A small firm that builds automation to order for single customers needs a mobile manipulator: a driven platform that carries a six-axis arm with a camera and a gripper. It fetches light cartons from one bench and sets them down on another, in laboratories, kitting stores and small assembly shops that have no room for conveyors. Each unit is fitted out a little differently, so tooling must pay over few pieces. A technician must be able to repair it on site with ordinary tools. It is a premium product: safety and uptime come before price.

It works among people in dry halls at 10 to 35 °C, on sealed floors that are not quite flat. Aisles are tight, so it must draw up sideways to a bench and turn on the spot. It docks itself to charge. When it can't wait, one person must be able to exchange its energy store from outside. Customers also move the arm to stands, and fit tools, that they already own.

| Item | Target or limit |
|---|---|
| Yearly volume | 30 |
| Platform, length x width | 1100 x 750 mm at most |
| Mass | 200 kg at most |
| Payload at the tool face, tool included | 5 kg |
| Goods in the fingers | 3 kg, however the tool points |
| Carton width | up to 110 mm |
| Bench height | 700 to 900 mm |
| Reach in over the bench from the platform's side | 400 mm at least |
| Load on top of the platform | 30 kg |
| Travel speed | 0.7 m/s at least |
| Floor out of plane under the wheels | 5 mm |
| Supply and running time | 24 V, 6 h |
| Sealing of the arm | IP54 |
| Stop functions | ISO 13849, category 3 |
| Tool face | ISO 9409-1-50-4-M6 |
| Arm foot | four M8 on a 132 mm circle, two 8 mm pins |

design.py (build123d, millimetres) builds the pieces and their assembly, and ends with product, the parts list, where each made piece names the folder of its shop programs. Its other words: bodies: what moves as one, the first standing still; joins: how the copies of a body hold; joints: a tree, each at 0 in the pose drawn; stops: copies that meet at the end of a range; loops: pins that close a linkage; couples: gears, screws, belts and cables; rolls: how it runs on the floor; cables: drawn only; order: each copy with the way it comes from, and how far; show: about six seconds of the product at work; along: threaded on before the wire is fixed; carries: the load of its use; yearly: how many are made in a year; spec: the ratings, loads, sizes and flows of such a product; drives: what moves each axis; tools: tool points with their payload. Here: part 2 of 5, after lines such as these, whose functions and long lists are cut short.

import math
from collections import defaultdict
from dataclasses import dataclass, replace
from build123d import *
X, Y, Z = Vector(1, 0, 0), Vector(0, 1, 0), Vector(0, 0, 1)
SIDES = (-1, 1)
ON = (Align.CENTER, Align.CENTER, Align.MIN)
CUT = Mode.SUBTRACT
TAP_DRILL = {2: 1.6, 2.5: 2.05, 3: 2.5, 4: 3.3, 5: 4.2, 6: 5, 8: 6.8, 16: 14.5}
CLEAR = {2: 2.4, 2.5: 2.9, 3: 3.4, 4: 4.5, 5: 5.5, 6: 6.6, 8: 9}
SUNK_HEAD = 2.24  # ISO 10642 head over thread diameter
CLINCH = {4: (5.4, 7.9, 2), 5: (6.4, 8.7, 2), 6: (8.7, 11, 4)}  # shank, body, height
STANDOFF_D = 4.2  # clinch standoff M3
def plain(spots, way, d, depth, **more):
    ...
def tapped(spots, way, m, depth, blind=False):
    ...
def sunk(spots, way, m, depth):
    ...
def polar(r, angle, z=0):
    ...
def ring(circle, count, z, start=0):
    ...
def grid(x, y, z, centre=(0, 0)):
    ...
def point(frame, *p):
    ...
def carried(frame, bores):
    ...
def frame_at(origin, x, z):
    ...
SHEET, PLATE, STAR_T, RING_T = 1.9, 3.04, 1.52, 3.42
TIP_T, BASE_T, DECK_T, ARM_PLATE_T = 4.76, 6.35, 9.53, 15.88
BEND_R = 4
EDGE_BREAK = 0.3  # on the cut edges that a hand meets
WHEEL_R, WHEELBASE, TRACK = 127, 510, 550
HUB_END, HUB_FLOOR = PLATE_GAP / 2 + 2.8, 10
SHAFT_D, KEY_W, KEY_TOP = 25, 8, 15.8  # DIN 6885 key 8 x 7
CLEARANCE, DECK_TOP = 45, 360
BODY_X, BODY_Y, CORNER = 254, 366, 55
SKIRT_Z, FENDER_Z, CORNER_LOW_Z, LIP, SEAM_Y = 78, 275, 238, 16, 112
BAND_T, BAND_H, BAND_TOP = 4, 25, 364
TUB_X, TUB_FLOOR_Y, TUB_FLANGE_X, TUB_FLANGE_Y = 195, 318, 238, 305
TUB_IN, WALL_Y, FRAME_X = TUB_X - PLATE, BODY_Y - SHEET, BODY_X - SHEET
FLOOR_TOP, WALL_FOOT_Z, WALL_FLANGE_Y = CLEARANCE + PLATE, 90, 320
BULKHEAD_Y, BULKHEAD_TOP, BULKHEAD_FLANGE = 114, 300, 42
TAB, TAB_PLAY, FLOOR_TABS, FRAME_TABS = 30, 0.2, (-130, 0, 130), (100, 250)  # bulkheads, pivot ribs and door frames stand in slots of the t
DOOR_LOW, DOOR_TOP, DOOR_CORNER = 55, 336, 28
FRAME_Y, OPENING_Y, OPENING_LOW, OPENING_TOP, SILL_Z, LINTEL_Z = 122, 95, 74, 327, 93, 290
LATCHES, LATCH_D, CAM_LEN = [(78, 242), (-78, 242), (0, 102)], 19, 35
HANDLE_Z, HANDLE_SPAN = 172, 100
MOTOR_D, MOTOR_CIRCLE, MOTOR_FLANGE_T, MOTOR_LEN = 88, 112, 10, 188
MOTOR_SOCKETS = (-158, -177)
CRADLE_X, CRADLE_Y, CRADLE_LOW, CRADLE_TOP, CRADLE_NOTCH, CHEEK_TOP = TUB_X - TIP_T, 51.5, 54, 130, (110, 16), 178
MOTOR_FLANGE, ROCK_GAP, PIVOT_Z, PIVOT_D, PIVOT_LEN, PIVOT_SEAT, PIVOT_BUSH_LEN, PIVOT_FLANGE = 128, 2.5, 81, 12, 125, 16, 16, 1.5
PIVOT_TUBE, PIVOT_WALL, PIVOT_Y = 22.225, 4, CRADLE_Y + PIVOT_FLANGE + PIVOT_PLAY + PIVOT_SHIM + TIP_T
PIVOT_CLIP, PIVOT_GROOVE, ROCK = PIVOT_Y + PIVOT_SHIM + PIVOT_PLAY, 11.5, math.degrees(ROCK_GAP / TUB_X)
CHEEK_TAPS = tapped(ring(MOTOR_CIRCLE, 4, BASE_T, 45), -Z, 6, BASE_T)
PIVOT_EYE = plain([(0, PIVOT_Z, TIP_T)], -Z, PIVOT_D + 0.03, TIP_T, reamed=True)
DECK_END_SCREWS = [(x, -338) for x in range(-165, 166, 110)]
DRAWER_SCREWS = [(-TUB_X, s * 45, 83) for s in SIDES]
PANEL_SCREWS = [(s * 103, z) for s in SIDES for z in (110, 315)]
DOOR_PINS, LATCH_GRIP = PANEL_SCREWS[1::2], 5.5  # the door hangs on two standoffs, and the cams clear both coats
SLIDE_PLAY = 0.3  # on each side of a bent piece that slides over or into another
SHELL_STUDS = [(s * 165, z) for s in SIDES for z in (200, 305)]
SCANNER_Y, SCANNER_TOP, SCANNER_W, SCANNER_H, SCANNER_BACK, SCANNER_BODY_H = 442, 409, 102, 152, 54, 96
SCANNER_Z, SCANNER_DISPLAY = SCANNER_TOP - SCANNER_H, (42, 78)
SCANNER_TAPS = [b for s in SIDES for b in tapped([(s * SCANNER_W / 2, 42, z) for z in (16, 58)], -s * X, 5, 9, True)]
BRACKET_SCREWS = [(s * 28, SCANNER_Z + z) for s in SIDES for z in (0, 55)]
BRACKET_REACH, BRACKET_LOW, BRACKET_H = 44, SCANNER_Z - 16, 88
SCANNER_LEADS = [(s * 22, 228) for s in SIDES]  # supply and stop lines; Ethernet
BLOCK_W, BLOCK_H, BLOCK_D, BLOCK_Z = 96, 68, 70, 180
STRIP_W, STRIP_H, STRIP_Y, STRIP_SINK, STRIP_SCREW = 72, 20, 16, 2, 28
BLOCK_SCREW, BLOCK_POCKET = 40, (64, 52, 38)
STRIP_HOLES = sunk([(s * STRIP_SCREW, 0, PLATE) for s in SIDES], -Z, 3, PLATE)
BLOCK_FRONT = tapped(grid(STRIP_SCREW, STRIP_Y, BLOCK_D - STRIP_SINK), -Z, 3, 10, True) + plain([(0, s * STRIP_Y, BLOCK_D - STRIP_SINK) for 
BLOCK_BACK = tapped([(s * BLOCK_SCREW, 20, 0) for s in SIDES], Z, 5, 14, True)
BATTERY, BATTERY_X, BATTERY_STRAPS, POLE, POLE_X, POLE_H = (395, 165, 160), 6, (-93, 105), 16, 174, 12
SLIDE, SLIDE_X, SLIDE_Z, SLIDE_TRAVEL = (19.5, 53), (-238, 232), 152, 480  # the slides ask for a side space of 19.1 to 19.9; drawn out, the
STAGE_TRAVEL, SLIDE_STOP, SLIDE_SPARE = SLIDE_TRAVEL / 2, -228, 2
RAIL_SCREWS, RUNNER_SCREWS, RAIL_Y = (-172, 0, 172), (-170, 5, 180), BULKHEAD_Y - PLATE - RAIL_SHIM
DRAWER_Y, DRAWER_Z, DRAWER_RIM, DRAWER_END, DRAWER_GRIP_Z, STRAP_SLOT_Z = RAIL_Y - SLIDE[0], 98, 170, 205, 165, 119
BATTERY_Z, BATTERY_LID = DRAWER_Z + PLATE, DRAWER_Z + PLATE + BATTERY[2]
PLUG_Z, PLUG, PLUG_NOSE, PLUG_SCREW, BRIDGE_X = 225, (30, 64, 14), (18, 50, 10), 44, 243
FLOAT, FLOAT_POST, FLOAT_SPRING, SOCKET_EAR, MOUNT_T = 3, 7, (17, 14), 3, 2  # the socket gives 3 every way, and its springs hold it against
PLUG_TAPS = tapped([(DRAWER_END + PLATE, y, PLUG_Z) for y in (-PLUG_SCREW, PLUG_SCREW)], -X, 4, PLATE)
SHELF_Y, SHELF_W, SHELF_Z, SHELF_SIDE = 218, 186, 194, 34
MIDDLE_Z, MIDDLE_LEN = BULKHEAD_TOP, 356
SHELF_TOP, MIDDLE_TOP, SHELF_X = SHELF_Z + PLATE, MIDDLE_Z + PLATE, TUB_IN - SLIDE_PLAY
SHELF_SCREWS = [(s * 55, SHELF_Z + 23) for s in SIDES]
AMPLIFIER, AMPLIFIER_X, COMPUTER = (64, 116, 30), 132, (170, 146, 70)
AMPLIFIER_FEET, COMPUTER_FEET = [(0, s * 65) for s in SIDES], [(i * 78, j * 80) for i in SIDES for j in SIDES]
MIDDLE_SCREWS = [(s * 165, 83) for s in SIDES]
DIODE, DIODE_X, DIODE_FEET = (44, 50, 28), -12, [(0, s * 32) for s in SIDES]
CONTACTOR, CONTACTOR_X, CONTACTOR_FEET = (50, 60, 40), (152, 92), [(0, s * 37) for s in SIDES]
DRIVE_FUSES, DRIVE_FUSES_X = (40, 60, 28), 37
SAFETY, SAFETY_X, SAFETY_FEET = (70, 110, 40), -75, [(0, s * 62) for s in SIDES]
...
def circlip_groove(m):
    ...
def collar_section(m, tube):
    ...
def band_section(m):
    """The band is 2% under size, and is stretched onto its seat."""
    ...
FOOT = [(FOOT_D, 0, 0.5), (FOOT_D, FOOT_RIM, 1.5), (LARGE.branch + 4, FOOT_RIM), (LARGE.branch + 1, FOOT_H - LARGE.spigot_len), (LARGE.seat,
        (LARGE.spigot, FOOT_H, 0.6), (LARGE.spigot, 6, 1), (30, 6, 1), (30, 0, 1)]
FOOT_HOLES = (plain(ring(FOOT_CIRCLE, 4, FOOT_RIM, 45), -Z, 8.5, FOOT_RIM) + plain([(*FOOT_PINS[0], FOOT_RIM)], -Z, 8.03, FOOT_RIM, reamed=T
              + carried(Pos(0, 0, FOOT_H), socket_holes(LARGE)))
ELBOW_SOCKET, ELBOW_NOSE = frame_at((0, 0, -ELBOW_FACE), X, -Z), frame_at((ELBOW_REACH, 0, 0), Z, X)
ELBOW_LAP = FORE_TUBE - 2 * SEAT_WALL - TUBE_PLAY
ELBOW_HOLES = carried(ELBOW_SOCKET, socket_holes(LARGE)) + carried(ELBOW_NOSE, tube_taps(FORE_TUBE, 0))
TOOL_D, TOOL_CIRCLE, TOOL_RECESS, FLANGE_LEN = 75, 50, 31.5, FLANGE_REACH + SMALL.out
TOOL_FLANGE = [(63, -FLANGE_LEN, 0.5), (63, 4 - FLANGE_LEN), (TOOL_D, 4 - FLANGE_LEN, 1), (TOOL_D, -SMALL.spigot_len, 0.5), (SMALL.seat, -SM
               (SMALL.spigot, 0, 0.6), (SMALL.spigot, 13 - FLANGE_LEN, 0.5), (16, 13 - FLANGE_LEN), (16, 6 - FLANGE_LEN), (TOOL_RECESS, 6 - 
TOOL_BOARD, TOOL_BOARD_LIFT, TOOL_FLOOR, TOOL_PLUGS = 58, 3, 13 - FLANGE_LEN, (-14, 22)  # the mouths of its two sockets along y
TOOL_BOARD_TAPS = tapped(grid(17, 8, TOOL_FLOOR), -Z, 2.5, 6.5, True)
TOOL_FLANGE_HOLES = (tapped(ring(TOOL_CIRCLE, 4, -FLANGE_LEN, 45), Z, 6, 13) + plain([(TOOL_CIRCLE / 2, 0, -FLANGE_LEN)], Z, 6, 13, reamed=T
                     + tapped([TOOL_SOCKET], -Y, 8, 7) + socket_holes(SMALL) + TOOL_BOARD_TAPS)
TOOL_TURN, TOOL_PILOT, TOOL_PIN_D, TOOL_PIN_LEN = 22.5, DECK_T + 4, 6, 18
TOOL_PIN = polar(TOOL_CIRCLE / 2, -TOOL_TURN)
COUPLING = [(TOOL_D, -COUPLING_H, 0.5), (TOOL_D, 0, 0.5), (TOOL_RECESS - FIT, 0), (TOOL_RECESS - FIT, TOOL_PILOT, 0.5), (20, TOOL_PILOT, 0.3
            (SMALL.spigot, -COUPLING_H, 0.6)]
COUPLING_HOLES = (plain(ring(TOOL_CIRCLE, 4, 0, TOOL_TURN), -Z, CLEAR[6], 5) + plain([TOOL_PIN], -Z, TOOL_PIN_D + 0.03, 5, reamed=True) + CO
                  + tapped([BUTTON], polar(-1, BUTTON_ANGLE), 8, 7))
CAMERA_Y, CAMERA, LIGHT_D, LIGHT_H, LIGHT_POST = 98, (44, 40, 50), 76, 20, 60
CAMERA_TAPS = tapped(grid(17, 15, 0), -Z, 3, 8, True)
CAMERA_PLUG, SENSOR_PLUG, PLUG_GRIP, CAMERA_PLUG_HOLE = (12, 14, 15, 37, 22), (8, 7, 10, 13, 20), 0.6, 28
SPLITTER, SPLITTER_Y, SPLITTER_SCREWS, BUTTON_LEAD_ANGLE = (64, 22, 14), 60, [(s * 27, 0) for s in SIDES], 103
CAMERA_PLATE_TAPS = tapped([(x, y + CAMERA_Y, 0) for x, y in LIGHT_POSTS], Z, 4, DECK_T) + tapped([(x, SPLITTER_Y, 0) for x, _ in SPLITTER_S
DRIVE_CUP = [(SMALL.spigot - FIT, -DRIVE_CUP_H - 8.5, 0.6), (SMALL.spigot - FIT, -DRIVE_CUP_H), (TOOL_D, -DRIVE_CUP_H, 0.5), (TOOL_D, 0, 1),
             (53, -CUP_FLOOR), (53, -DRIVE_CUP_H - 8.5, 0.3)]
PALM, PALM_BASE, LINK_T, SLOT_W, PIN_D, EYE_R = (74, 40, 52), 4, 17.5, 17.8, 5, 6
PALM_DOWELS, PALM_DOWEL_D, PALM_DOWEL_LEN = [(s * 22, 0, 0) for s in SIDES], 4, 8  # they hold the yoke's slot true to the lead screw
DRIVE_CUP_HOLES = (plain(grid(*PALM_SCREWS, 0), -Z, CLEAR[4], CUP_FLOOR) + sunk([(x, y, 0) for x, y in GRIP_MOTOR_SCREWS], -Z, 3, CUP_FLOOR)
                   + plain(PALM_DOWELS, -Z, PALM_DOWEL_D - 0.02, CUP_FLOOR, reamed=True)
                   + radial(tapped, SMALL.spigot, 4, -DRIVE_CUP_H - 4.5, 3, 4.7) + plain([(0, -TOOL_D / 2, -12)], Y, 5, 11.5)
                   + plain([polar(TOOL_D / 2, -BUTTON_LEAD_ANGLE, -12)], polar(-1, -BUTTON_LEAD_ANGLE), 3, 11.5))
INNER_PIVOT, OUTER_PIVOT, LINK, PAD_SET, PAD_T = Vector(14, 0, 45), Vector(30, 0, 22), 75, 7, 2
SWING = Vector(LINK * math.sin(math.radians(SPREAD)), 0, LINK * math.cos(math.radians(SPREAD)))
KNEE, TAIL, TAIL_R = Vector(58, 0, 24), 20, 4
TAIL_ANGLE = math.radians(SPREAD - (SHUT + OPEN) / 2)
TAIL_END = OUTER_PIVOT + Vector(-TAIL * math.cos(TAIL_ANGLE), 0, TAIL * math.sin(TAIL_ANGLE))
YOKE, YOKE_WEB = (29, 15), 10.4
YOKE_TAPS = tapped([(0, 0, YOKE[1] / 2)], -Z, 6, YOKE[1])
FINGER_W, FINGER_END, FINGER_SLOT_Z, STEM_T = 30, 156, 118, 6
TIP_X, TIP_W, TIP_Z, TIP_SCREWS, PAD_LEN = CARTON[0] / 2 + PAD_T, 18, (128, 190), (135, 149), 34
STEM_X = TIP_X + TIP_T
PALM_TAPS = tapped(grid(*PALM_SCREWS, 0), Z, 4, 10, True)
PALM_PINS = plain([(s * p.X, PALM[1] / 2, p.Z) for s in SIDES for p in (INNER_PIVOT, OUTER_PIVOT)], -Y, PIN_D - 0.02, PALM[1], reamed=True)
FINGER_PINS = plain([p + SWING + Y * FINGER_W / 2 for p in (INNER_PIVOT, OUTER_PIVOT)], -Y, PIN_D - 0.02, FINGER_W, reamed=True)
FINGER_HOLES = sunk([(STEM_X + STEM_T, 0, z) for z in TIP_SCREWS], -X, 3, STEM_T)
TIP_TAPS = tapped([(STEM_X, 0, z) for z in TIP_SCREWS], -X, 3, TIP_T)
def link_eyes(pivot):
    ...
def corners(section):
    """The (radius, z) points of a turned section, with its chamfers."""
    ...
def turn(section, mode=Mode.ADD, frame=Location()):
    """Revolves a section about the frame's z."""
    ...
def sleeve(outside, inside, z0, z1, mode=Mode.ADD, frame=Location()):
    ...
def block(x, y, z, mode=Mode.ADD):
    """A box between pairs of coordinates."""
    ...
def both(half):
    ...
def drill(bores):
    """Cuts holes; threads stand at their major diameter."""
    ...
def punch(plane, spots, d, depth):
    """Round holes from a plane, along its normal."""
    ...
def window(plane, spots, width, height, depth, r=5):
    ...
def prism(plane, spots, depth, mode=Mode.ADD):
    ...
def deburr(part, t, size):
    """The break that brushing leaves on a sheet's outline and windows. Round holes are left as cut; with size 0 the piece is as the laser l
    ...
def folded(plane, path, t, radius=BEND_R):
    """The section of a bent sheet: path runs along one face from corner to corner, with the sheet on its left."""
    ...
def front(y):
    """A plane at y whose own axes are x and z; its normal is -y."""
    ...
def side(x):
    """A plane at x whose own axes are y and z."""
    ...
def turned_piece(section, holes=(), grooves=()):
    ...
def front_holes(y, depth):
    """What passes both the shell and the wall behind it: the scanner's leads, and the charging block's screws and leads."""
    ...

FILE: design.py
def make_bulkhead():
    with BuildPart() as wall:
        path = [(BULKHEAD_Y, FLOOR_TOP), (BULKHEAD_Y, BULKHEAD_TOP), (BULKHEAD_Y - BULKHEAD_FLANGE, BULKHEAD_TOP)]
        extrude(folded(Plane.YZ, path, PLATE), TUB_IN, both=True)
        for s in SIDES:
            prism(front(BULKHEAD_Y), [(s * TUB_IN, FLOOR_TOP), (s * (TUB_IN - 8), FLOOR_TOP), (s * TUB_IN, FLOOR_TOP + 8)], PLATE, CUT)
        for x in FLOOR_TABS:
            block((x - TAB / 2, x + TAB / 2), (BULKHEAD_Y - PLATE, BULKHEAD_Y), (CLEARANCE, FLOOR_TOP))
        window(front(BULKHEAD_Y), [(s * 85, 175) for s in SIDES], 130, 160, PLATE, 20)
        punch(Plane.XY.offset(BULKHEAD_TOP), MIDDLE_SCREWS, CLINCH[5][0], -PLATE)
        punch(front(BULKHEAD_Y), [(x, SLIDE_Z) for x in RAIL_SCREWS], CLINCH[5][0], PLATE)
        punch(front(BULKHEAD_Y), [(0, PIVOT_Z)], 24, PLATE)  # the axle's pin goes in through here
    return wall.part


def make_axle_cradle():
    with BuildPart() as cradle:
        path = [(-CRADLE_Y, CRADLE_TOP), (-CRADLE_Y, CRADLE_LOW), (CRADLE_Y, CRADLE_LOW), (CRADLE_Y, CRADLE_TOP)]
        extrude(folded(Plane.YZ, path, PLATE), CRADLE_X, both=True)
        window(front(CRADLE_Y), [(0, CRADLE_TOP)], CRADLE_NOTCH[0], 2 * CRADLE_NOTCH[1], 2 * CRADLE_Y, 10)
        punch(front(CRADLE_Y), [(0, PIVOT_Z)], PIVOT_TUBE + 0.2, 2 * CRADLE_Y)
    return cradle.part


def make_axle_cheek():
    """About the wheel's axis, y up."""
    with BuildPart() as cheek:
        block(both(CRADLE_Y - PLATE - 0.1), (CRADLE_LOW + PLATE - WHEEL_R, CHEEK_TOP - WHEEL_R), (0, BASE_T))
        fillet(cheek.edges().filter_by(Axis.Z), BEND_R + 1)
        punch(Plane.XY, [(0, 0)], MOTOR_D + 0.4, BASE_T)
        drill(CHEEK_TAPS)
    return cheek.part


def make_axle_ring():
    """It spaces the gear motor through the tub's wall, whose hole stops the axle's swing."""
    with BuildPart() as spacer:
        sleeve(MOTOR_FLANGE, MOTOR_D + 0.4, 0, TIP_T)
        punch(Plane.XY, ring(MOTOR_CIRCLE, 4, 0, 45), CLEAR[6], TIP_T)
    return spacer.part


def make_pivot_tube():
    with BuildPart() as tube:
        sleeve(PIVOT_TUBE, PIVOT_SEAT, *both(CRADLE_Y))
    return tube.part


def make_pivot_rib():
    half = [(TUB_IN - 8, FLOOR_TOP), (TUB_IN, FLOOR_TOP + 8), (TUB_IN, FLOOR_TOP + 28), (30, PIVOT_Z + 22)]
    with BuildPart() as rib:
        prism(Plane.XY, half + [(-x, z) for x, z in reversed(half)], TIP_T)
        for x in FLOOR_TABS:
            block((x - TAB / 2, x + TAB / 2), (CLEARANCE, FLOOR_TOP), (0, TIP_T))
        drill(PIVOT_EYE)
    return rib.part


def make_door_frame(edge=EDGE_BREAK):
    with BuildPart() as frame:
        path = [(TUB_X, -FRAME_Y), (FRAME_X, -FRAME_Y), (FRAME_X, FRAME_Y), (TUB_X, FRAME_Y)]
        extrude(folded(Plane.XY.offset(DOOR_LOW), path, PLATE), DOOR_TOP + 4 - DOOR_LOW, dir=Z)
        window(side(FRAME_X), [(0, (OPENING_LOW + OPENING_TOP) / 2)], 2 * OPENING_Y, OPENING_TOP - OPENING_LOW, -PLATE)
        window(side(FRAME_X), [(0, SLIDE_Z)], 2 * RAIL_Y - 2, SLIDE[1] + 9, -PLATE, 2)
        with Locations(*[(TUB_X - PLATE / 2, y, z) for y in both(FRAME_Y - PLATE / 2) for z in FRAME_TABS]):
            Box(PLATE, PLATE, TAB)
        punch(side(FRAME_X), PANEL_SCREWS, CLINCH[4][0], -PLATE)
        deburr(frame.part, PLATE, edge)
    return frame.part


def shell(contacts, edge):
    """The skin of one end: wall, two bevelled corners and the two wheel arches."""
    with BuildPart() as skin:
        flat_x, flat_y, arch = BODY_X - CORNER, BODY_Y - CORNER, FENDER_Z - WHEEL_R
        path = [(-BODY_X, -SEAM_Y), (-BODY_X, -flat_y), (-flat_x, -BODY_Y), (flat_x, -BODY_Y), (BODY_X, -flat_y), (BODY_X, -SEAM_Y)]
        extrude(folded(Plane.XY.offset(SKIRT_Z), path, SHEET), DECK_TOP - SKIRT_Z, dir=Z)
        for s in SIDES:
            with BuildSketch(side(s * BODY_X)):
                with Locations((-WHEELBASE / 2, WHEEL_R)):
                    Circle(arch)
                    Rectangle(arch, 2 * arch, align=(Align.MAX, Align.CENTER))
                    Rectangle(arch, arch, align=(Align.MIN, Align.MAX))
            extrude(amount=5, both=True, mode=CUT)
            bevel = Plane((s * flat_x, -BODY_Y, 0), x_dir=(s, 1, 0), z_dir=(1, -s, 0))
            far = CORNER * math.sqrt(2)
            prism(bevel.offset(-5), [(LIP, 0), (far, 0), (far, FENDER_Z), (far - 10, FENDER_Z), (LIP, CORNER_LOW_Z)], 10, CUT)
        deburr(skin.part, SHEET, edge)
        punch(front(-BODY_Y), SHELL_STUDS, 4, -SHEET)
        punch(front(-BODY_Y), BRACKET_SCREWS, CLEAR[5], -SHEET)
        if contacts:
            front_holes(-BODY_Y, SHEET)
        else:
            punch(front(-BODY_Y), SCANNER_LEADS, 12.5, -SHEET)
    return skin.part


def make_front_shell(edge=EDGE_BREAK):
    return shell(True, edge)


def make_rear_shell(edge=EDGE_BREAK):
    return shell(False, edge)


def side_sheet():
    """The sheet between the wheels on the +x side."""
    y = SEAM_Y - 2
    outline = [(-y, DOOR_TOP), (-y, DOOR_LOW + DOOR_CORNER), (DOOR_CORNER - y, DOOR_LOW), (y - DOOR_CORNER, DOOR_LOW), (y, DOOR_LOW + DOOR_CORNER), (y, DOOR_TOP)]
    prism(side(FRAME_X), outline, SHEET)


def make_battery_door():
    with BuildPart() as door:
        side_sheet()
        fillet(door.edges().filter_by(Axis.X), 3)
        with BuildSketch(side(FRAME_X)):
            with Locations(*LATCHES):
                RectangleRounded(LATCH_D + 0.2, LATCH_D + 0.2, 6)
        extrude(amount=SHEET, mode=CUT)
        punch(side(FRAME_X), [(s * HANDLE_SPAN / 2, HANDLE_Z) for s in SIDES], CLEAR[5], SHEET)
        punch(side(FRAME_X), DOOR_PINS, STANDOFF_D, SHEET)
    return door.part


def make_side_cover():
    with BuildPart() as cover:
        side_sheet()
        fillet(cover.edges().filter_by(Axis.X), 3)
        punch(side(FRAME_X), PANEL_SCREWS, CLEAR[4], SHEET)
        window(side(FRAME_X), [(0, 230 + 12 * k) for k in range(5)], 120, 5, SHEET, 2)
    return cover.part


def driver_holes():
    """Over those screws of the drive shelves that no lid lays open."""
    return [(x, y + s * SHELF_Y) for x, y in shelf_nuts() if y < 0 for s in SIDES]


def make_deck():
    with BuildPart() as deck:
        with BuildSketch() as outline:
            Rectangle(2 * FRAME_X - 1.6, 2 * WALL_Y - 1.6)
            chamfer(outline.vertices(), CORNER - 1)
            fillet(outline.vertices(), 6)
        extrude(amount=DECK_T)
        punch(Plane.XY, [(x, s * y) for x, y in DECK_END_SCREWS for s in SIDES], 7, DECK_T)
        punch(Plane.XY, [(x, DUCT_Y) for x in DUCT_X], DUCT_D, DECK_T)
        punch(Plane.XY, driver_holes(), DRIVER_HOLE, DECK_T)
        for y, opening in LID_SCREWS:
            window(Plane.XY, [(0, y)], *opening, DECK_T, 10)
        drill(DECK_HOLES)
    return deck.part


def deck_lid(lid):
    with BuildPart() as sheet:
        with BuildSketch():
            RectangleRounded(*(size + 2 * LID_LAP for size in lid[1]), 12)
        extrude(amount=SHEET)
        punch(Plane.XY, LID_SCREWS[lid], CLEAR[4], SHEET)
    return sheet.part


def make_main_lid():
    return deck_lid(MAIN_LID)


def make_rear_lid():
    return deck_lid(REAR_LID)


def make_edge_band():
    """One half of the rubber band round the deck."""
    with BuildPart() as band:
        flat_x, flat_y = BODY_X - CORNER, BODY_Y - CORNER
        path = [(BODY_X, -0.2), (BODY_X, -flat_y), (flat_x, -BODY_Y), (-flat_x, -BODY_Y), (-BODY_X, -flat_y), (-BODY_X, -0.2)]
        extrude(folded(Plane.XY.offset(BAND_TOP - BAND_H), path, BAND_T, BEND_R + SHEET), BAND_H, dir=Z)
    return band.part


def make_scanner_bracket():
    with BuildPart() as bracket:
        x = SCANNER_W / 2 + SLIDE_PLAY + PLATE
        path = [(x, -BODY_Y - BRACKET_REACH), (x, -BODY_Y), (-x, -BODY_Y), (-x, -BODY_Y - BRACKET_REACH)]
        extrude(folded(Plane.XY.offset(BRACKET_LOW), path, PLATE), BRACKET_H, dir=Z)
        fillet(bracket.edges().filter_by(Axis.X).group_by(Axis.Y)[0], 8)
        punch(front(-BODY_Y), BRACKET_SCREWS, CLEAR[5], PLATE)
        punch(side(-x), [(b.at.Y - SCANNER_Y, b.at.Z + SCANNER_Z) for b in SCANNER_TAPS[:2]], CLEAR[5], 2 * x)
    return bracket.part


def make_charging_block():
    with BuildPart() as insulator:
        with BuildSketch():
            RectangleRounded(BLOCK_W, BLOCK_H, 3)
        extrude(amount=BLOCK_D)
        window(Plane.XY.offset(BLOCK_D), [(0, s * STRIP_Y) for s in SIDES], STRIP_W + 0.6, STRIP_H + 0.6, -STRIP_SINK, 3.5)
        window(Plane.XY, [(0, 0)], *BLOCK_POCKET, 9)
        drill(BLOCK_FRONT + BLOCK_BACK)
    return insulator.part


def make_charging_strip():
    with BuildPart() as strip:
        with BuildSketch():
            RectangleRounded(STRIP_W, STRIP_H, 3.5)
        extrude(amount=PLATE)
        drill(STRIP_HOLES)
    return strip.part


def make_battery_drawer():
    with BuildPart() as drawer:
        path = [(-DRAWER_Y, DRAWER_RIM), (-DRAWER_Y, DRAWER_Z), (DRAWER_Y, DRAWER_Z), (DRAWER_Y, DRAWER_RIM)]
        extrude(folded(side(-TUB_X), path, PLATE), DRAWER_END + TUB_X, dir=X)
        punch(front(DRAWER_Y), [(x, SLIDE_Z) for x in RUNNER_SCREWS], CLEAR[5], 2 * DRAWER_Y)
        window(front(DRAWER_Y), [(x, STRAP_SLOT_Z) for x in BATTERY_STRAPS], 31, 5, 2 * DRAWER_Y, 2)
    return drawer.part


def drawer_end(x, low, high):
    with BuildSketch(side(x)) as sketch:
        with Locations((0, (low + high) / 2)):
            RectangleRounded(2 * DRAWER_Y, high - low, 6)
    extrude(sketch.sketch, PLATE)


def make_drawer_front():
    with BuildPart() as plate:
        drawer_end(-TUB_X - PLATE, OPENING_LOW + 2, DRAWER_GRIP_Z + 20)
        punch(side(-TUB_X), [p[1:] for p in DRAWER_SCREWS] + [(y, DRAWER_GRIP_Z) for y in both(HANDLE_SPAN / 2)], CLEAR[5], -PLATE)
    return plate.part


def make_drawer_back():
    with BuildPart() as plate:
        drawer_end(DRAWER_END, DRAWER_Z, PLUG_Z + 20)
        drill(PLUG_TAPS)
    return plate.part


def make_socket_bridge():
    with BuildPart() as bridge:
        block((BRIDGE_X, BRIDGE_X + PLATE), both(FRAME_Y - PLATE - 0.15), (PLUG_Z - 32, PLUG_Z + 15))
        punch(side(BRIDGE_X), [(y, PLUG_Z) for y in both(PLUG_SCREW)], CLEAR[4], PLATE)
    return bridge.part


def shelf_nuts():
    return COMPUTER_FEET + [(x + s * AMPLIFIER_X, y) for s in SIDES for x, y in AMPLIFIER_FEET]


def make_drive_shelf():
    with BuildPart() as shelf:
        rim = SHELF_Z + SHELF_SIDE
        extrude(folded(Plane.XZ, [(-SHELF_X, rim), (-SHELF_X, SHELF_Z), (SHELF_X, SHELF_Z), (SHELF_X, rim)], PLATE), SHELF_W / 2, both=True)
        punch(side(-TUB_X), SHELF_SCREWS, CLINCH[5][0], 2 * TUB_X)
        punch(Plane.XY.offset(SHELF_Z), shelf_nuts(), CLINCH[4][0], PLATE)
    return shelf.part


def middle_nuts():
    units = [(x, CONTACTOR_FEET) for x in (*CONTACTOR_X, DRIVE_FUSES_X)] + [(SAFETY_X, SAFETY_FEET), (DIODE_X, DIODE_FEET)]
    return [(at + x, y) for at, feet in units for x, y in feet]


def make_middle_shelf():
    with BuildPart() as shelf:
        with BuildSketch():
            RectangleRounded(MIDDLE_LEN, SHELF_W, 5)
        extrude(amount=PLATE)
        punch(Plane.XY, [(x, s * y) for x, y in MIDDLE_SCREWS for s in SIDES], CLEAR[5], PLATE)
        punch(Plane.XY, middle_nuts(), CLINCH[4][0], PLATE)
        punch(Plane.XY, [(x + RELAY_BOARD_X, y) for x, y in RELAY_BOARD_HOLES], STANDOFF_D, PLATE)
    return shelf.part


# ---------------------------------------------------------------- cabinet

def make_cabinet_spacer():
    return turned_piece(SPACER)


def make_cabinet_floor():
    with BuildPart() as floor:
        with BuildSketch():
            RectangleRounded(2 * CABINET_X, 2 * CABINET_HALF_Y, POST_R)
        extrude(amount=DECK_T)
        punch(Plane.XY, grid(POST_X, POST_Y, 0), CLEAR[8], DECK_T)
        over_deck = Plane(Pos(0, -CABINET_Y))
        punch(over_deck, [(x, DUCT_Y) for x in DUCT_X], DUCT_D + 0.5, DECK_T)
        punch(over_deck, driver_holes(), DRIVER_HOLE, DECK_T)
        window(over_deck, [(0, MAIN_LID[0])], *(size + 2 * LID_LAP + 3 for size in MAIN_LID[1]), DECK_T, 13)  # the deck's lid lifts out through it
        drill(CABINET_FLOOR_HOLES)
    return floor.part


def post_sketch():
    """A quarter-round corner profile with a groove for each panel; the cabinet's corner is at the origin."""
    slot = POST_SKIN + POST_GROOVE
    half = [(POST_R, 0), (POST_LIP, 0), (POST_LIP, POST_SKIN), (POST_SLOT, POST_SKIN), (POST_SLOT, slot), (POST_W, slot), (POST_W, slot + 3), (22, slot + 6), (22, 18)]
    with BuildSketch() as sketch:
        with BuildLine():
            Polyline(*half, *[(y, x) for x, y in reversed(half)])
            CenterArc((POST_R, POST_R), POST_R, 180, 90)
        make_face()
        with Locations((POST_HOLE, POST_HOLE)):
            Circle(TAP_DRILL[8] / 2, mode=CUT)
    return sketch.sketch


def make_corner_post():
    with BuildPart() as post:
        extrude(post_sketch(), POST_H, dir=Z)
        drill(POST_TAPS)
    return post.part


def panel(half):
    """A cabinet panel lying flat: y up the cabinet from its floor, the outside toward +z."""
    block(both(half - POST_SLOT - 0.5), (0, POST_H - PANEL_PLAY), (0, PANEL_T))


def make_side_panel():
    with BuildPart() as sheet:
        panel(CABINET_HALF_Y)
    return sheet.part


def make_front_panel():
    with BuildPart() as sheet:
        panel(CABINET_X)
        punch(Plane.XY, [PANEL_PLUG], 8, PANEL_T)
    return sheet.part


FAN_SCREWS = [p for centre in FANS for p in grid(FAN_PITCH / 2, FAN_PITCH / 2, 0, centre)]
DISPLAY_SCREWS = [Vector(DISPLAY[0] + x, DISPLAY[1]) for x in both(DISPLAY_SCREW)]
REAR_SCREWS = [Vector(b.at.X, y) for b in REAR_TAPS for y in (-DECK_T / 2, POST_H + DECK_T / 2)]


def make_rear_panel():
    """The cabinet's back: it lies on the edges of floor and roof."""
    with BuildPart() as sheet:
        block(both(CABINET_X - POST_R), (-DECK_T, POST_H + DECK_T), (0, PANEL_T))
        fillet(sheet.edges().filter_by(Axis.Z), 3)
        punch(Plane.XY, [*STOPS, KEY_SWITCH, RESET, BRAKE_RELEASE, SERVICE_SOCKET], PANEL_HOLE, PANEL_T)
        punch(Plane.XY, [ANTENNA], 12.5, PANEL_T)
        punch(Plane.XY, FAN_SCREWS + DISPLAY_SCREWS + REAR_SCREWS, CLEAR[4], PANEL_T)
        punch(Plane.XY, HATCH_SCREWS, CLINCH[4][0], PANEL_T)
        window(Plane.XY, [DISPLAY], *DISPLAY_WINDOW, PANEL_T, 1)
        window(Plane.XY, [(x, y + 9 * k) for x, y in FANS for k in range(-3, 4)], 58, 5, PANEL_T, 2)
        window(Plane.XY, [(0, HATCH_Z)], HATCH[0] - 2 * HATCH_LAP, HATCH[1] - 2 * HATCH_LAP, PANEL_T, 10)
    return sheet.part


def make_service_hatch():
    with BuildPart() as hatch:
        with BuildSketch():
            with Locations((0, HATCH_Z)):
                RectangleRounded(*HATCH, 6)
        extrude(amount=SHEET)
        punch(Plane.XY, HATCH_SCREWS, CLEAR[4], SHEET)
        window(Plane.XY, [(x, HATCH_Z + 11 * k) for x in (-102, 0, 102) for k in range(4)], 90, 5, SHEET, 2)
    return hatch.part


def make_roof():
    with BuildPart() as roof:
        with BuildSketch():
            RectangleRounded(2 * CABINET_X, 2 * CABINET_HALF_Y, POST_R)
        extrude(amount=DECK_T)
        punch(Plane.XY, [p + Y * ARM_OFFSET for p in ring(FOOT_CIRCLE, 4, 0, 45)], 10, DECK_T)
        punch(Plane.XY, [(0, ARM_OFFSET)], 30, DECK_T)
        drill(ROOF_HOLES)
    return roof.part


def make_roof_tray():
    """Its rim keeps goods out of the shoulder's way."""
    width, depth, rim = TRAY
    with BuildPart() as tray:
        for plane, across, along in ((Plane.XZ, width, depth), (Plane.YZ, depth, width)):
            path = [(-across / 2, rim), (-across / 2, 0), (across / 2, 0), (across / 2, rim)]
            extrude(folded(plane, path, PLATE), along / 2 - TRAY_NOTCH, both=True)
        fillet([e for e in tray.edges().group_by(Axis.Z)[-1] if e.length < 2 * PLATE], 6)
        drill(TRAY_HOLES)
    return tray.part


def make_arm_plate():
    with BuildPart() as plate:
        with BuildSketch():
            RectangleRounded(*ARM_PLATE, 10)
            Circle(15, mode=CUT)
        extrude(amount=ARM_PLATE_T)
        drill(ARM_PLATE_TAPS + arm_plate_holes())
    return plate.part


def arm_plate_holes():
    return plain([(x, y, 0) for x, y in ARM_PLATE_SCREWS], Z, CLEAR[4], ARM_PLATE_T)


# ---------------------------------------------------------------- arm

def make_foot():
    return turned_piece(FOOT, FOOT_HOLES)


def housing_body(m, low, high, reach):
    """The outside of the casting: barrel and side branch, blended."""
    with BuildPart() as body:
        sleeve(m.barrel, 0, low, high, frame=Rot(0, 0, 180))
        sleeve(m.branch, 0, -m.reach, reach - m.reach, frame=m.socket)
        fillet(body.edges().filter_by(GeomType.BSPLINE), 3)
    return body.part

def housing_room(m, stock=0, beyond=0):
    """The inside of the casting, with stock left in the bores."""
    with BuildPart() as room:
        inside, land, top = m.barrel - 2 * m.wall, m.ledge_z + m.ledge_t, m.barrel / 2 + 10 + beyond
        sleeve(m.spigot - 4, 0, -m.reach, beyond, frame=m.socket)
        sleeve(m.barrel - 1, 0, -m.barrel, land + 1, CUT, Rot(0, 0, 180))
        bore, ledge, low = m.gear + FIT - 2 * stock, m.ledge - 2 * stock, m.mouth - beyond
        outline = corners([(bore, low), (bore, m.ledge_z - stock), (ledge, m.ledge_z - stock), (ledge, land), (inside, land), (inside, top), (0, top), (0, low)])
        with BuildSketch(Plane.XZ.rotated((0, 0, 180))) as section:
            Polygon(*outline, align=None)
            fillet([section.vertices().sort_by_distance(outline[k])[0] for k in ((1, 4) if stock else (4,))], 2)
        revolve(axis=Axis.Z)
    return room.part


def cut_socket(m, frame):
    """The bore for a spigot and, outside it, the seat of the band."""
    turn([(m.spigot, -m.spigot_len), (m.spigot, -0.5), (m.spigot + 1, 0), (0, 0), (0, -m.spigot_len)], CUT, frame)
    sleeve(m.branch + 10, m.seat, -m.spigot_len, 0, CUT, frame)


def housing(m):
    body, room = housing_body(m, m.mouth, m.barrel, m.reach), housing_room(m)
    with BuildPart() as casting:
        add(body)
        split(bisect_by=m.seam.offset(-GASKET_GAP), keep=Keep.BOTTOM)
        add(room, mode=CUT)
        cut_socket(m, m.socket)
        for d, z in ((m.gear + FIT, m.mouth), (m.ledge, m.ledge_z)):  # lead-in chamfers
            turn([(d + 1, z), (d, z + 0.5), (0, z + 0.5), (0, z)], CUT)
        drill(ledge_taps(m) + carried(m.socket, socket_holes(m)))
    return casting.part


def dome(m, wall=0):
    """The cap's outside, or the room in it: slanted sections from the seam to the crown."""
    with BuildPart() as body:
        for k, (radius, height, slant) in enumerate(m.cap):
            lean = math.radians(90 * k / (len(m.cap) - 1))
            r, z = radius - wall * math.cos(lean), height - wall * math.sin(lean) - (0.2 if wall and not k else 0)
            with BuildSketch(Plane(Pos(0, 0, z) * Rot(0, -slant, 0))):
                Ellipse(r / math.cos(math.radians(slant)) + 0.01, r)
        loft()
    return body.part


def cap(m):
    outside, room, clip = dome(m), dome(m, CAP_WALL), dome(m, CAP_WALL / 2)
    posts = [polar(m.post_r, a, m.post_top) for a in POST_ANGLES]
    with BuildPart() as bosses:
        with Locations(*posts):
            Cylinder(4, 20, align=ON)
        add(clip, mode=Mode.INTERSECT)
    with BuildPart() as lid:
        add(outside)
        add(room, mode=CUT)
        add(bosses.part)
        for p in posts:
            turn([(3, -1), (3, 2.5), (5.4, 2.5), (5.4, 25), (0, 25), (0, -1)], CUT, Pos(p))
    return lid.part


def gasket(m):
    with BuildPart() as seal:
        with BuildSketch():
            for d, mode in ((m.barrel, Mode.ADD), (m.barrel - 2 * m.wall, CUT)):
                Ellipse(d / 2 / math.cos(math.radians(m.cap[0][2])), d / 2, mode=mode)
        extrude(amount=GASKET_T)
    return seal.part


def output_flange(m):
    return turned_piece(flange_section(m), output_holes(m) + spigot_taps(m, m.out), [o_ring_groove(m)])


def cable_tube(m):
    with BuildPart() as tube:
        sleeve(m.tube, m.tube_bore, m.cup_z + 1.8, m.tube_top)
    return tube.part


def brake_star(m):
    with BuildPart() as star:
        with BuildSketch() as outline:
            Circle(m.brake_r - BRAKE_COLLAR / 2 - 0.5)
            with PolarLocations(m.brake_r - BRAKE_STEM / 2 - 0.5, BRAKE_TEETH, BRAKE_ANGLE + 180 / BRAKE_TEETH):
                RectangleRounded(6, 6, 0.4, align=(Align.MAX, Align.CENTER))
            Circle(m.tail / 2 + 0.1, mode=CUT)
        extrude(amount=STAR_T)
    return star.part


def joint_board(m):
    with BuildPart() as board:
        with BuildSketch():
            Circle(m.board / 2)
            Circle(m.tube / 2 + 1, mode=CUT)
            with Locations(Rot(0, 0, BRAKE_ANGLE) * Pos(m.brake_r - SOLENOID[0] / 2 - 0.8, 0)):
                RectangleRounded(m.board / 2, SOLENOID[1] + 1.6, 1, align=(Align.MIN, Align.CENTER), mode=CUT)
            with Locations(*[polar(m.post_r, a) for a in POST_ANGLES]):
                Circle(1.35, mode=CUT)
            with Locations(m.drop):
                Circle(4, mode=CUT)
        extrude(amount=BOARD_T)
        punch(Plane.XY, [point(header, 0, HEADER_MOUTH - PEG_BACK, 0) for header in m.headers], PEG_D, BOARD_T)
    return board.part


def link_tube(d, length):
    return turned_piece(tube_section(d, length), tube_holes(d, length))


def collar_holes(m, tube):
    return spigot_taps(m, 0) + tube_taps(tube, COLLAR)


def elbow_bend(wall=0):
    """The bend that turns the elbow's output into the forearm; with a wall, the room inside it."""
    start, end = (LARGE.spigot / 2 - 2, ELBOW_LAP / 2 - 6) if wall else (LARGE.branch / 2, ELBOW_NECK / 2)
    with BuildPart() as bend:
        with BuildSketch(Plane.XY.offset(LARGE.spigot_len - ELBOW_FACE)):
            Circle(start)
        for inner, outer, half in ELBOW_BEND:
            a, b = (Vector(x, 0, z) for x, z in (inner, outer))
            with BuildSketch(Plane((a + b) / 2, x_dir=a - b, z_dir=(a - b).cross(Y))):
                Ellipse((a - b).length / 2 - wall, half - wall)
        with BuildSketch(Plane((ELBOW_REACH, 0, 0), x_dir=-Z, z_dir=X)):
            Circle(end)
        loft()
    return bend.part


def make_elbow():
    outside, room = elbow_bend(), elbow_bend(ELBOW_WALL)
    with BuildPart() as casting:
        add(outside)
        add(room, mode=CUT)
        turn([(LARGE.seat, -LARGE.spigot_len), (LARGE.seat, 0), (LARGE.spigot, 0, 0.5), (LARGE.spigot, -LARGE.spigot_len)], frame=ELBOW_SOCKET)
        turn([(ELBOW_LAP, 0), (ELBOW_LAP, TUBE_LAP, 0.5), (ELBOW_LAP - 12, TUBE_LAP), (ELBOW_LAP - 12, 0)], frame=ELBOW_NOSE)
        drill(ELBOW_HOLES)
    return casting.part


def make_large_housing():
    return housing(LARGE)


def make_small_housing():
    return housing(SMALL)


def make_large_cap():
    return cap(LARGE)


def make_small_cap():
    return cap(SMALL)


def make_large_gasket():
    return gasket(LARGE)


def make_small_gasket():
    return gasket(SMALL)


def make_large_output_flange():
    return output_flange(LARGE)


def make_small_output_flange():
    return output_flange(SMALL)


def make_large_cable_tube():
    return cable_tube(LARGE)


def make_small_cable_tube():
    return cable_tube(SMALL)


def make_large_brake_star():
    return brake_star(LARGE)


def make_small_brake_star():
    return brake_star(SMALL)


def make_large_joint_board():
    return joint_board(LARGE)


def make_small_joint_board():
    return joint_board(SMALL)


def make_large_shield():
    return turned_piece(shield_section(LARGE), ring_holes(LARGE, LARGE.shield_z, LARGE.flange_t))


def make_small_shield():
    return turned_piece(shield_section(SMALL), ring_holes(SMALL, SMALL.shield_z, SMALL.flange_t))


def make_large_carrier():
    return turned_piece(carrier_section(LARGE), carrier_holes(LARGE))


def make_small_carrier():
    return turned_piece(carrier_section(SMALL), carrier_holes(SMALL))


def make_large_rotor_shaft():
    return turned_piece(shaft_section(LARGE), grooves=[circlip_groove(LARGE)])


def make_small_rotor_shaft():
    return turned_piece(shaft_section(SMALL), grooves=[circlip_groove(SMALL)])


def make_large_encoder_hub():
    return turned_piece(hub_section(LARGE))


def make_small_encoder_hub():
    return turned_piece(hub_section(SMALL))


def make_large_band():
    return turned_piece(band_section(LARGE))


def make_small_band():
    return turned_piece(band_section(SMALL))


def make_upper_arm_tube():
    return link_tube(UPPER_TUBE, UPPER_TUBE_LEN)


def make_forearm_tube():
    return link_tube(FORE_TUBE, FORE_TUBE_LEN)


def make_large_collar():
    return turned_piece(collar_section(LARGE, UPPER_TUBE), collar_holes(LARGE, UPPER_TUBE))


def make_small_collar():
    return turned_piece(collar_section(SMALL, FORE_TUBE), collar_holes(SMALL, FORE_TUBE))


def make_tool_flange():
    return turned_piece(TOOL_FLANGE, TOOL_FLANGE_HOLES)


def make_tool_board():
    with BuildPart() as board:
        sleeve(TOOL_BOARD, 0, 0, BOARD_T)
        punch(Plane.XY, [(b.at.X, b.at.Y) for b in TOOL_BOARD_TAPS], 2.7, BOARD_T)
        punch(Plane.XY, [(0, TOOL_PLUGS[0] - PEG_BACK)], PEG_D, BOARD_T)
    return board.part


def make_relay_board():
    with BuildPart() as board:
        with BuildSketch():
            RectangleRounded(*RELAY_BOARD, 3)
        extrude(amount=BOARD_T)
        punch(Plane.XY, RELAY_BOARD_HOLES, 3.2, BOARD_T)
    return board.part


# ---------------------------------------------------------------- tool

def make_camera_plate(bore=TOOL_RECESS):
    with BuildPart() as plate:
        with BuildSketch():
            Circle(TOOL_D / 2 + 3)
            RectangleRounded(TOOL_D - 1, CAMERA_Y + 26, 8, align=(Align.CENTER, Align.MIN))
        extrude(amount=DECK_T)
        punch(Plane.XY, [(0, CAMERA_Y)], CAMERA_PLUG_HOLE, DECK_T)
        punch(Plane.XY, [(0, 0)], bore, DECK_T)
        window(Plane.XY, [(0, SPLITTER_Y)], 36, 12, DECK_T)
        drill(camera_plate_holes())
    return plate.part


def camera_plate_holes():
    return (CAMERA_PLATE_TAPS + plain(ring(TOOL_CIRCLE, 4, 0, TOOL_TURN), Z, CLEAR[6], DECK_T) + plain([TOOL_PIN], Z, TOOL_PIN_D - 0.02, DECK_T, reamed=True)
            + sunk([b.at + (0, CAMERA_Y, DECK_T) for b in CAMERA_TAPS], -Z, 3, DECK_T))


def make_coupling():
    return turned_piece(COUPLING, COUPLING_HOLES)


def make_drive_cup():
    return turned_piece(DRIVE_CUP, DRIVE_CUP_HOLES)


def flat(p):
    return Vector(p.X, p.Z)


def palm_sketch():
    x, z = PALM[0] / 2, PALM[2]
    with BuildSketch(Plane.XZ) as sketch:
        Polygon((5 - x, 0), (x - 5, 0), (x, 10), (x, 32), (19, z), (-19, z), (-x, 32), (-x, 10), align=None)
        fillet(sketch.vertices().filter_by(lambda v: v.Y > 1), 6)
    return sketch.sketch


def make_palm():
    with BuildPart() as palm:
        extrude(palm_sketch(), PALM[1] / 2, both=True)
        block(both(PALM[0]), both(SLOT_W / 2), (PALM_BASE, PALM[2]), CUT)
        drill(PALM_PINS + palm_back_holes())
    return palm.part


def palm_back_holes():
    return PALM_TAPS + plain([(0, 0, 0)], Z, 8, PALM_BASE) + plain(PALM_DOWELS, Z, PALM_DOWEL_D + 0.03, PALM_BASE, reamed=True)


def bar(a, b, r):
    SlotCenterPoint((flat(a) + flat(b)) / 2, flat(b), 2 * r)


def inner_link_sketch():
    with BuildSketch(Plane.XZ) as sketch:
        bar(INNER_PIVOT, INNER_PIVOT + SWING, EYE_R)
    return sketch.sketch


def outer_link_sketch():
    """A cranked link whose round tail runs in the yoke."""
    with BuildSketch(Plane.XZ) as sketch:
        bar(OUTER_PIVOT, KNEE, EYE_R)
        bar(KNEE, OUTER_PIVOT + SWING, EYE_R)
        fillet(sketch.vertices().sort_by_distance(flat(KNEE) + (-EYE_R, EYE_R))[0], 8)
        with Locations(Pos(flat(OUTER_PIVOT)) * Rot(0, 0, 180 - math.degrees(TAIL_ANGLE))):
            Polygon((0, -4), (TAIL - 3, -1.7), (TAIL - 3, 1.7), (0, 4), align=None)
        with Locations(flat(TAIL_END)):
            Circle(TAIL_R)
        neck = (flat(OUTER_PIVOT) + flat(TAIL_END)) / 2
        fillet([v for v in sketch.vertices() if (Vector(v) - neck).length < 7 and any(e.geom_type == GeomType.LINE and e.distance_to(v) < 1e-6 for e in sketch.edges())], 2.5)
    return sketch.sketch


def make_inner_link():
    with BuildPart() as link:
        extrude(inner_link_sketch(), LINK_T / 2, both=True)
        drill(link_eyes(INNER_PIVOT))
    return link.part


def make_outer_link():
    with BuildPart() as link:
        extrude(outer_link_sketch(), LINK_T / 2, both=True)
        drill(link_eyes(OUTER_PIVOT))
    return link.part


def finger_sketch():
    a, b, back = flat(INNER_PIVOT + SWING), flat(OUTER_PIVOT + SWING), STEM_X + STEM_T
    with BuildSketch(Plane.XZ) as sketch:
        knuckles = [(a.X - 6, a.Y + 6), (a.X - 6, a.Y - 2), (b.X - 3, b.Y - 6), (b.X + 6, b.Y - 6), (b.X + 6, b.Y + 4)]
        Polygon((STEM_X, FINGER_END), (STEM_X, TIP_Z[0] - 4), *knuckles, (back, TIP_Z[0]), (back, FINGER_END), align=None)
        fillet(sketch.vertices().filter_by(lambda v: v.Y < FINGER_END - 1), 5)
    return sketch.sketch


def make_finger():
    with BuildPart() as finger:
        extrude(finger_sketch(), FINGER_W / 2, both=True)
        block((0, 100), both(SLOT_W / 2), (0, FINGER_SLOT_Z), CUT)
        drill(FINGER_PINS + FINGER_HOLES)
    return finger.part


def make_fingertip():
    with BuildPart() as tip:
        with BuildSketch(side(TIP_X)):
            with Locations((0, sum(TIP_Z) / 2)):
                RectangleRounded(TIP_W, TIP_Z[1] - TIP_Z[0], 3)
        extrude(amount=TIP_T)
        drill(TIP_TAPS)
    return tip.part


def make_finger_pad():
    with BuildPart() as pad:
        with BuildSketch(side(TIP_X - PAD_T)):
            with Locations((0, TIP_Z[1] - PAD_LEN / 2)):
                RectangleRounded(TIP_W, PAD_LEN, 3)
        extrude(amount=PAD_T)
    return pad.part


def yoke_sketch():
    with BuildSketch(Plane.XZ) as sketch:
        RectangleRounded(*YOKE, 1)
        with Locations(*[(s * (YOKE_WEB / 2 + 10), 0) for s in SIDES]):
            RectangleRounded(20, 2 * TAIL_R + 0.15, 2.6, mode=CUT)
    return sketch.sketch


def make_yoke():
    with BuildPart() as yoke:
        extrude(yoke_sketch(), LINK_T / 2, both=True)
        drill(YOKE_TAPS)
    return yoke.part


# ---------------------------------------------------------------- bought parts

CAP_HEAD = {2: (3.8, 1.5), 2.5: (4.5, 2), 3: (5.5, 2.5), 4: (7, 3), 5: (8.5, 4), 6: (10, 5), 8: (13, 6)}  # across, key
BUTTON_HEAD = {3: (5.7, 2), 4: (7.6, 2.5), 5: (9.5, 3), 6: (10.5, 4), 8: (14, 5)}
STANDARD = {"Cap": "ISO4762", "Button": "ISO7380", "Sunk": "ISO10642"}


def hexagon(flats, z0, z1, mode=Mode.ADD):
    with BuildSketch(Plane.XY.offset(z0)) as sketch:
        RegularPolygon(flats / 2, 6, major_radius=False)
    extrude(sketch.sketch, z1 - z0, mode=mode)


def make_screw(kind, m, length):
    across, key = (CAP_HEAD if kind == "Cap" else BUTTON_HEAD)[m]
    head = {"Cap": [(m, 0), (across, 0), (across, m, 0.1 * m), (0, m)],
            "Button": [(m, 0), (across, 0), (across, 0.08 * m), (0.9 * across, 0.22 * m), (1.3 * key, 0.55 * m), (0, 0.55 * m)],
            "Sunk": [(m, (1 - SUNK_HEAD) * m / 2), (SUNK_HEAD * m, 0), (0, 0)]}[kind]
    with BuildPart() as screw:
        turn([(0, -length), (m, -length, 0.1 * m), *head])
        hexagon(key, head[-1][1] - 0.4 * m, head[-1][1], CUT)
    return screw.part


def make_set_screw():
    with BuildPart() as screw:
        turn([(2.5, -5, 0.5), (2.5, 0, 0.2), (0, 0), (0, -5)])
        hexagon(1.3, -1.5, 0, CUT)
    return screw.part


def make_shoulder_screw():
    shoulder, height = FOOT_STUD
    with BuildPart() as screw:
        turn([(4, -6, 0.4), (4, 0), (shoulder, 0), (shoulder, height), (8.5, height, 0.5), (8.5, height + 2.4, 0.4), (0, height + 2.4), (0, -6)])
        block(both(5), both(0.5), (height + 1.2, height + 2.4), CUT)
    return screw.part


def make_ring(outside, inside, z0, z1):
    return turned_piece([(outside, z0), (outside, z1), (inside, z1), (inside, z0)])


def make_dowel(d, length):
    return turned_piece([(d, 0, 0.5), (d, length, 0.5), (0, length), (0, 0)])


def make_clinch_nut(m):
    shank, across, height = CLINCH[m]
    return turned_piece([(shank, -0.9), (shank, 0), (across, 0), (across, height), (m, height), (m, -0.9)])


def make_nut(m, flats, height):
    with BuildPart() as nut:
        hexagon(flats, 0, height)
        sleeve(m, 0, 0, height, CUT)
    return nut.part


def make_hex_spacer(m, flats, length, stud):
    with BuildPart() as spacer:
        hexagon(flats, 0, length)
        sleeve(m, 0, -stud, 0)
        sleeve(m, 0, length - 3 * m, length, CUT)
    return spacer.part


def make_grommet(hole, bore, wall):
    """Its lip snaps behind the wall."""
    return turned_piece([(hole - 0.6, -wall - 2), (hole + 1, -wall), (hole, -wall), (hole, 0), (hole + 4, 0), (hole + 4, 1.5, 0.5), (bore, 1.5), (bore, -wall - 2)])


def make_cable_sleeve():
    gap = CABINET_Z - DECK_TOP
    return turned_piece([(DUCT_D, -DECK_T), (DUCT_D, 0), (DUCT_D + 6, 0), (DUCT_D + 6, gap), (DUCT_D, gap), (DUCT_D, gap + DECK_T - 1, 0.5), (DUCT_D - 3, gap + DECK_T - 1), (DUCT_D - 3, -DECK_T)])


def make_pivot_bush():
    seat, low = PIVOT_SEAT + 0.04, -PIVOT_BUSH_LEN
    return turned_piece([(seat, low, 0.5), (seat, 0), (22, 0), (22, PIVOT_FLANGE), (PIVOT_D + 0.04, PIVOT_FLANGE, 0.5), (PIVOT_D + 0.04, low, 0.5)])


def make_pivot_pin():
    """z = 0 is the middle of the rocking axle."""
    shank = PIVOT_D - 0.03
    return turned_piece([(20, -PIVOT_Y - 4, 1), (20, -PIVOT_Y), (shank, -PIVOT_Y), (shank, PIVOT_LEN - PIVOT_Y, 1), (0, PIVOT_LEN - PIVOT_Y), (0, -PIVOT_Y - 4)], grooves=[(PIVOT_GROOVE, PIVOT_CLIP, 1.1)])


def make_pivot_clip():
    with BuildPart() as clip:
        sleeve(PIVOT_D + 4, PIVOT_GROOVE, 0, 1)
        block((0, PIVOT_D), both(1), (0, 1), CUT)
    return clip.part


HUB_SEAT = TRACK / 2 - HUB_END - TUB_X
SHAFT_END = TRACK / 2 + HUB_FLOOR - TUB_X - 1
MOTOR_SHAFT_TAPS = tapped([(0, 0, SHAFT_END)], -Z, 8, 19, True)


def make_gear_motor():
    """z = 0 is the chassis wall; brake and both encoders are at the far end."""
    with BuildPart() as motor:
        turn([(66, -MOTOR_LEN, 2), (66, -146), (80, -146, 2), (80, -72), (MOTOR_D, -72, 2), (MOTOR_D, 0), (MOTOR_CIRCLE + 16, 0), (MOTOR_CIRCLE + 16, MOTOR_FLANGE_T, 1),
              (68, MOTOR_FLANGE_T), (68, 22, 1), (32.1, 22), (32.1, -30), (0, -30), (0, -MOTOR_LEN)])
        punch(Plane.XY, ring(MOTOR_CIRCLE, 4, 0, 45), CLEAR[6], MOTOR_FLANGE_T)
        for z, way in (*zip(MOTOR_SOCKETS, (X, X)), (MOTOR_SOCKETS[1], -X)):
            sleeve(15, 0, 30, 42, frame=frame_at((0, 0, z), Z, way))
    return motor.part


def make_gear_motor_shaft():
    with BuildPart() as shaft:
        turn([(32, -29.9), (32, HUB_SEAT), (SHAFT_D - 0.02, HUB_SEAT), (SHAFT_D - 0.02, SHAFT_END, 1), (0, SHAFT_END), (0, -29.9)])
        block((8.5, SHAFT_D), both(KEY_W / 2), (HUB_SEAT + 5, HUB_SEAT + 55), CUT)
        drill(MOTOR_SHAFT_TAPS)
    return shaft.part


def make_key():
    with BuildPart() as key:
        block((8.5, 15.5), both(KEY_W / 2), (HUB_SEAT + 5, HUB_SEAT + 55))
    return key.part


def make_case(size, feet):
    """A boxed unit on a base plate with a hole in each foot."""
    with BuildPart() as case:
        Box(*size, align=ON)
        fillet(case.edges().filter_by(Axis.Y).group_by(Axis.Z)[-1], 3)
        Box(max(size[0] - 30, 2 * feet[-1][0] + 12), 2 * feet[-1][1] + 12, 2, align=ON)
        punch(Plane.XY, feet, CLEAR[4], 2)
    return case.part


def make_arm_controller():
    case = make_case(CONTROLLER, CONTROLLER_FEET)
    with BuildPart() as controller:
        add(case)
        with BuildSketch():
            with Locations(*[(x, y - 5) for x, y in CONTROLLER_FEET if y < 0]):
                SlotCenterToCenter(11, FOOT_STUD[0] + 0.5, rotation=90)
        extrude(amount=2, mode=CUT)
    return controller.part


POLE_TAPS = tapped([(x, 0, BATTERY[2] + POLE_H) for x in both(POLE_X)], -Z, 6, 10, True)


def make_battery():
    """Eight prismatic cells and their BMS in one case; its folding handles are left out."""
    with BuildPart() as battery:
        Box(*BATTERY, align=ON)
        fillet(battery.edges().filter_by(Axis.Z), 6)
        with Locations(*[(x, 0, BATTERY[2]) for x in both(POLE_X)]):
            Box(POLE, POLE, POLE_H, align=ON)
        drill(POLE_TAPS)
    return battery.part


def make_pole_cover():
    """The lug and its screw under it are left out."""
    with BuildPart() as cover:
        Box(POLE + 4, POLE + 4, POLE_H + 2, align=ON)
        Box(POLE - 0.3, POLE - 0.3, POLE_H, align=ON, mode=CUT)
    return cover.part


def make_pole_fuse():
    with BuildPart() as fuse:
        block(both(POLE / 2 + 2), (-POLE / 2 - 2, 36), (0, POLE_H + 9))
        Box(POLE + 0.4, POLE + 0.4, POLE_H, align=ON, mode=CUT)
        turn([(CLEAR[6], 0), (CLEAR[6], POLE_H + 3), (13, POLE_H + 3), (13, POLE_H + 9), (0, POLE_H + 9), (0, 0)], CUT)
    return fuse.part


def make_battery_strap():
    """Under the tray, in through the slots below the slides, and over the battery."""
    slot = STRAP_SLOT_Z - 2.5
    loop = [(DRAWER_Y, DRAWER_Z), (DRAWER_Y, slot), (BATTERY[1] / 2, slot), (BATTERY[1] / 2, BATTERY_LID)]
    with BuildPart() as strap:
        with BuildSketch(Plane.YZ):
            inside = Polygon(*loop, *[(-y, z) for y, z in reversed(loop)], align=None)
            offset(amount=1.2)
            add(inside, mode=CUT)
        extrude(amount=12.5, both=True)
    return strap.part


# A slide has three members: rail and runner are T bars, and the stage rides between them on its balls. y = 0 is the rail's back.
SLIDE_MID, STAGE_WEB, STAGE_LIP, STAGE_FLANGE, BAR_HEAD, BAR_NECK, BAR_PLAY = SLIDE[0] / 2, 1.9, 1.2, 4.5, 4, 26, 0.2
SLIDE_TRACK, BAR_OFFSET, RAIL_WEB = SLIDE[1] / 2 - STAGE_FLANGE, (STAGE_WEB + BAR_HEAD) / 2 + BAR_PLAY, 4
STAGE_TAPS = [b for s in SIDES for b in tapped([(SLIDE_STOP, SLIDE_MID + BAR_OFFSET, s * SLIDE[1] / 2)], -s * Z, 4, STAGE_FLANGE)]
RUNNER_TAPS = tapped([(x, SLIDE[0], 0) for x in RUNNER_SCREWS], -Y, 5, 8.6)


def slide_bar(s, spare):
    """The stage's stop runs in the notch along its edge."""
    head = [SLIDE_MID + s * (BAR_OFFSET + y) for y in both(BAR_HEAD / 2)]
    block(SLIDE_X, head, both(SLIDE_TRACK - 0.1))
    block(SLIDE_X, (head[0], SLIDE_MID * (1 + s)), both(BAR_NECK / 2))
    for z in both(SLIDE_TRACK):
        block((SLIDE_STOP - 2 - spare, SLIDE_STOP + STAGE_TRAVEL + 2), head, (z - 4, z + 4), CUT)


def make_slide_rail():
    with BuildPart() as rail:
        slide_bar(-1, 0)
        punch(front(RAIL_WEB), [(x, 0) for x in RAIL_SCREWS], CLEAR[5], RAIL_WEB)
        punch(front(RAIL_WEB), [(x, 0) for x in RAIL_SCREWS], 11, -SLIDE_MID)
    return rail.part


def make_slide_stage():
    inside, lug = BAR_OFFSET + BAR_HEAD / 2 + BAR_PLAY, SLIDE_STOP + STAGE_TRAVEL
    with BuildPart() as stage:
        block(SLIDE_X, [SLIDE_MID + y for y in both(inside + STAGE_LIP)], both(SLIDE[1] / 2))
        for s in SIDES:
            block(SLIDE_X, (SLIDE_MID + s * STAGE_WEB / 2, SLIDE_MID + s * inside), both(SLIDE_TRACK), CUT)
            block(SLIDE_X, (SLIDE_MID + s * inside, SLIDE_MID * (1 + s)), both(BAR_NECK / 2 + 0.5), CUT)
        for s in SIDES:
            block((lug - 2, lug + 2), (SLIDE_MID - inside, SLIDE_MID), (s * SLIDE_TRACK, s * (SLIDE_TRACK - 3.5)))
        punch(front(SLIDE[0]), [(x, 0) for x in RAIL_SCREWS], 11, SLIDE[0])  # the rail's screws go in through here
        drill(STAGE_TAPS)
    return stage.part


def make_slide_runner():
    with BuildPart() as runner:
        slide_bar(1, SLIDE_SPARE)
        drill(RUNNER_TAPS)
    return runner.part


def make_battery_plug():
    """z = 0 is the drawer's back."""
    with BuildPart() as plug:
        Box(*PLUG, align=ON)
        Box(*PLUG_NOSE[:2], PLUG[2] + PLUG_NOSE[2], align=ON)
        chamfer(plug.edges().group_by(Axis.Z)[-1], 2)
        Box(PLUG[0], 2 * PLUG_SCREW + 12, 3, align=ON)
        punch(Plane.XY, [(0, y) for y in both(PLUG_SCREW)], CLEAR[4], 3)
    return plug.part


SOCKET_BACK = BRIDGE_X - DRAWER_END - PLATE
SOCKET_TAPS = tapped([(0, y, SOCKET_BACK) for y in both(PLUG_SCREW)], -Z, 4, 9, True)


def make_battery_socket():
    """Its funnel and the chamfer of the plug's nose gather 4.5 each way."""
    face, pocket = PLUG[2], (PLUG_NOSE[0] + 1, PLUG_NOSE[1] + 1)
    with BuildPart() as socket:
        block(both(PLUG[0] / 2), both(PLUG[1] / 2), (face, SOCKET_BACK - MOUNT_T - FLOAT))
        block(both(PLUG[0] / 2), both(PLUG_SCREW + 12), (face, face + SOCKET_EAR))
        Box(*pocket, face + PLUG_NOSE[2] + 1, align=ON, mode=CUT)
        chamfer(socket.faces().sort_by(Axis.Z)[0].inner_wires()[0].edges(), 2)
        punch(Plane.XY.offset(face), [(0, y) for y in both(PLUG_SCREW)], FLOAT_POST + 2 * FLOAT, SOCKET_EAR)
    return socket.part


def make_socket_mount():
    """With the drawer out, the socket rests against the heads of the two posts."""
    stop, head = PLUG[2] - FLOAT, FLOAT_SPRING[0]
    with BuildPart() as mount:
        block(both(PLUG[0] / 2), both(PLUG_SCREW + 12), (SOCKET_BACK - MOUNT_T, SOCKET_BACK))
        for y in both(PLUG_SCREW):
            turn([(head, stop - 1.5), (head, stop), (FLOAT_POST, stop), (FLOAT_POST, SOCKET_BACK), (0, SOCKET_BACK), (0, stop - 1.5)], frame=Pos(0, y))
        drill(SOCKET_TAPS)
    return mount.part
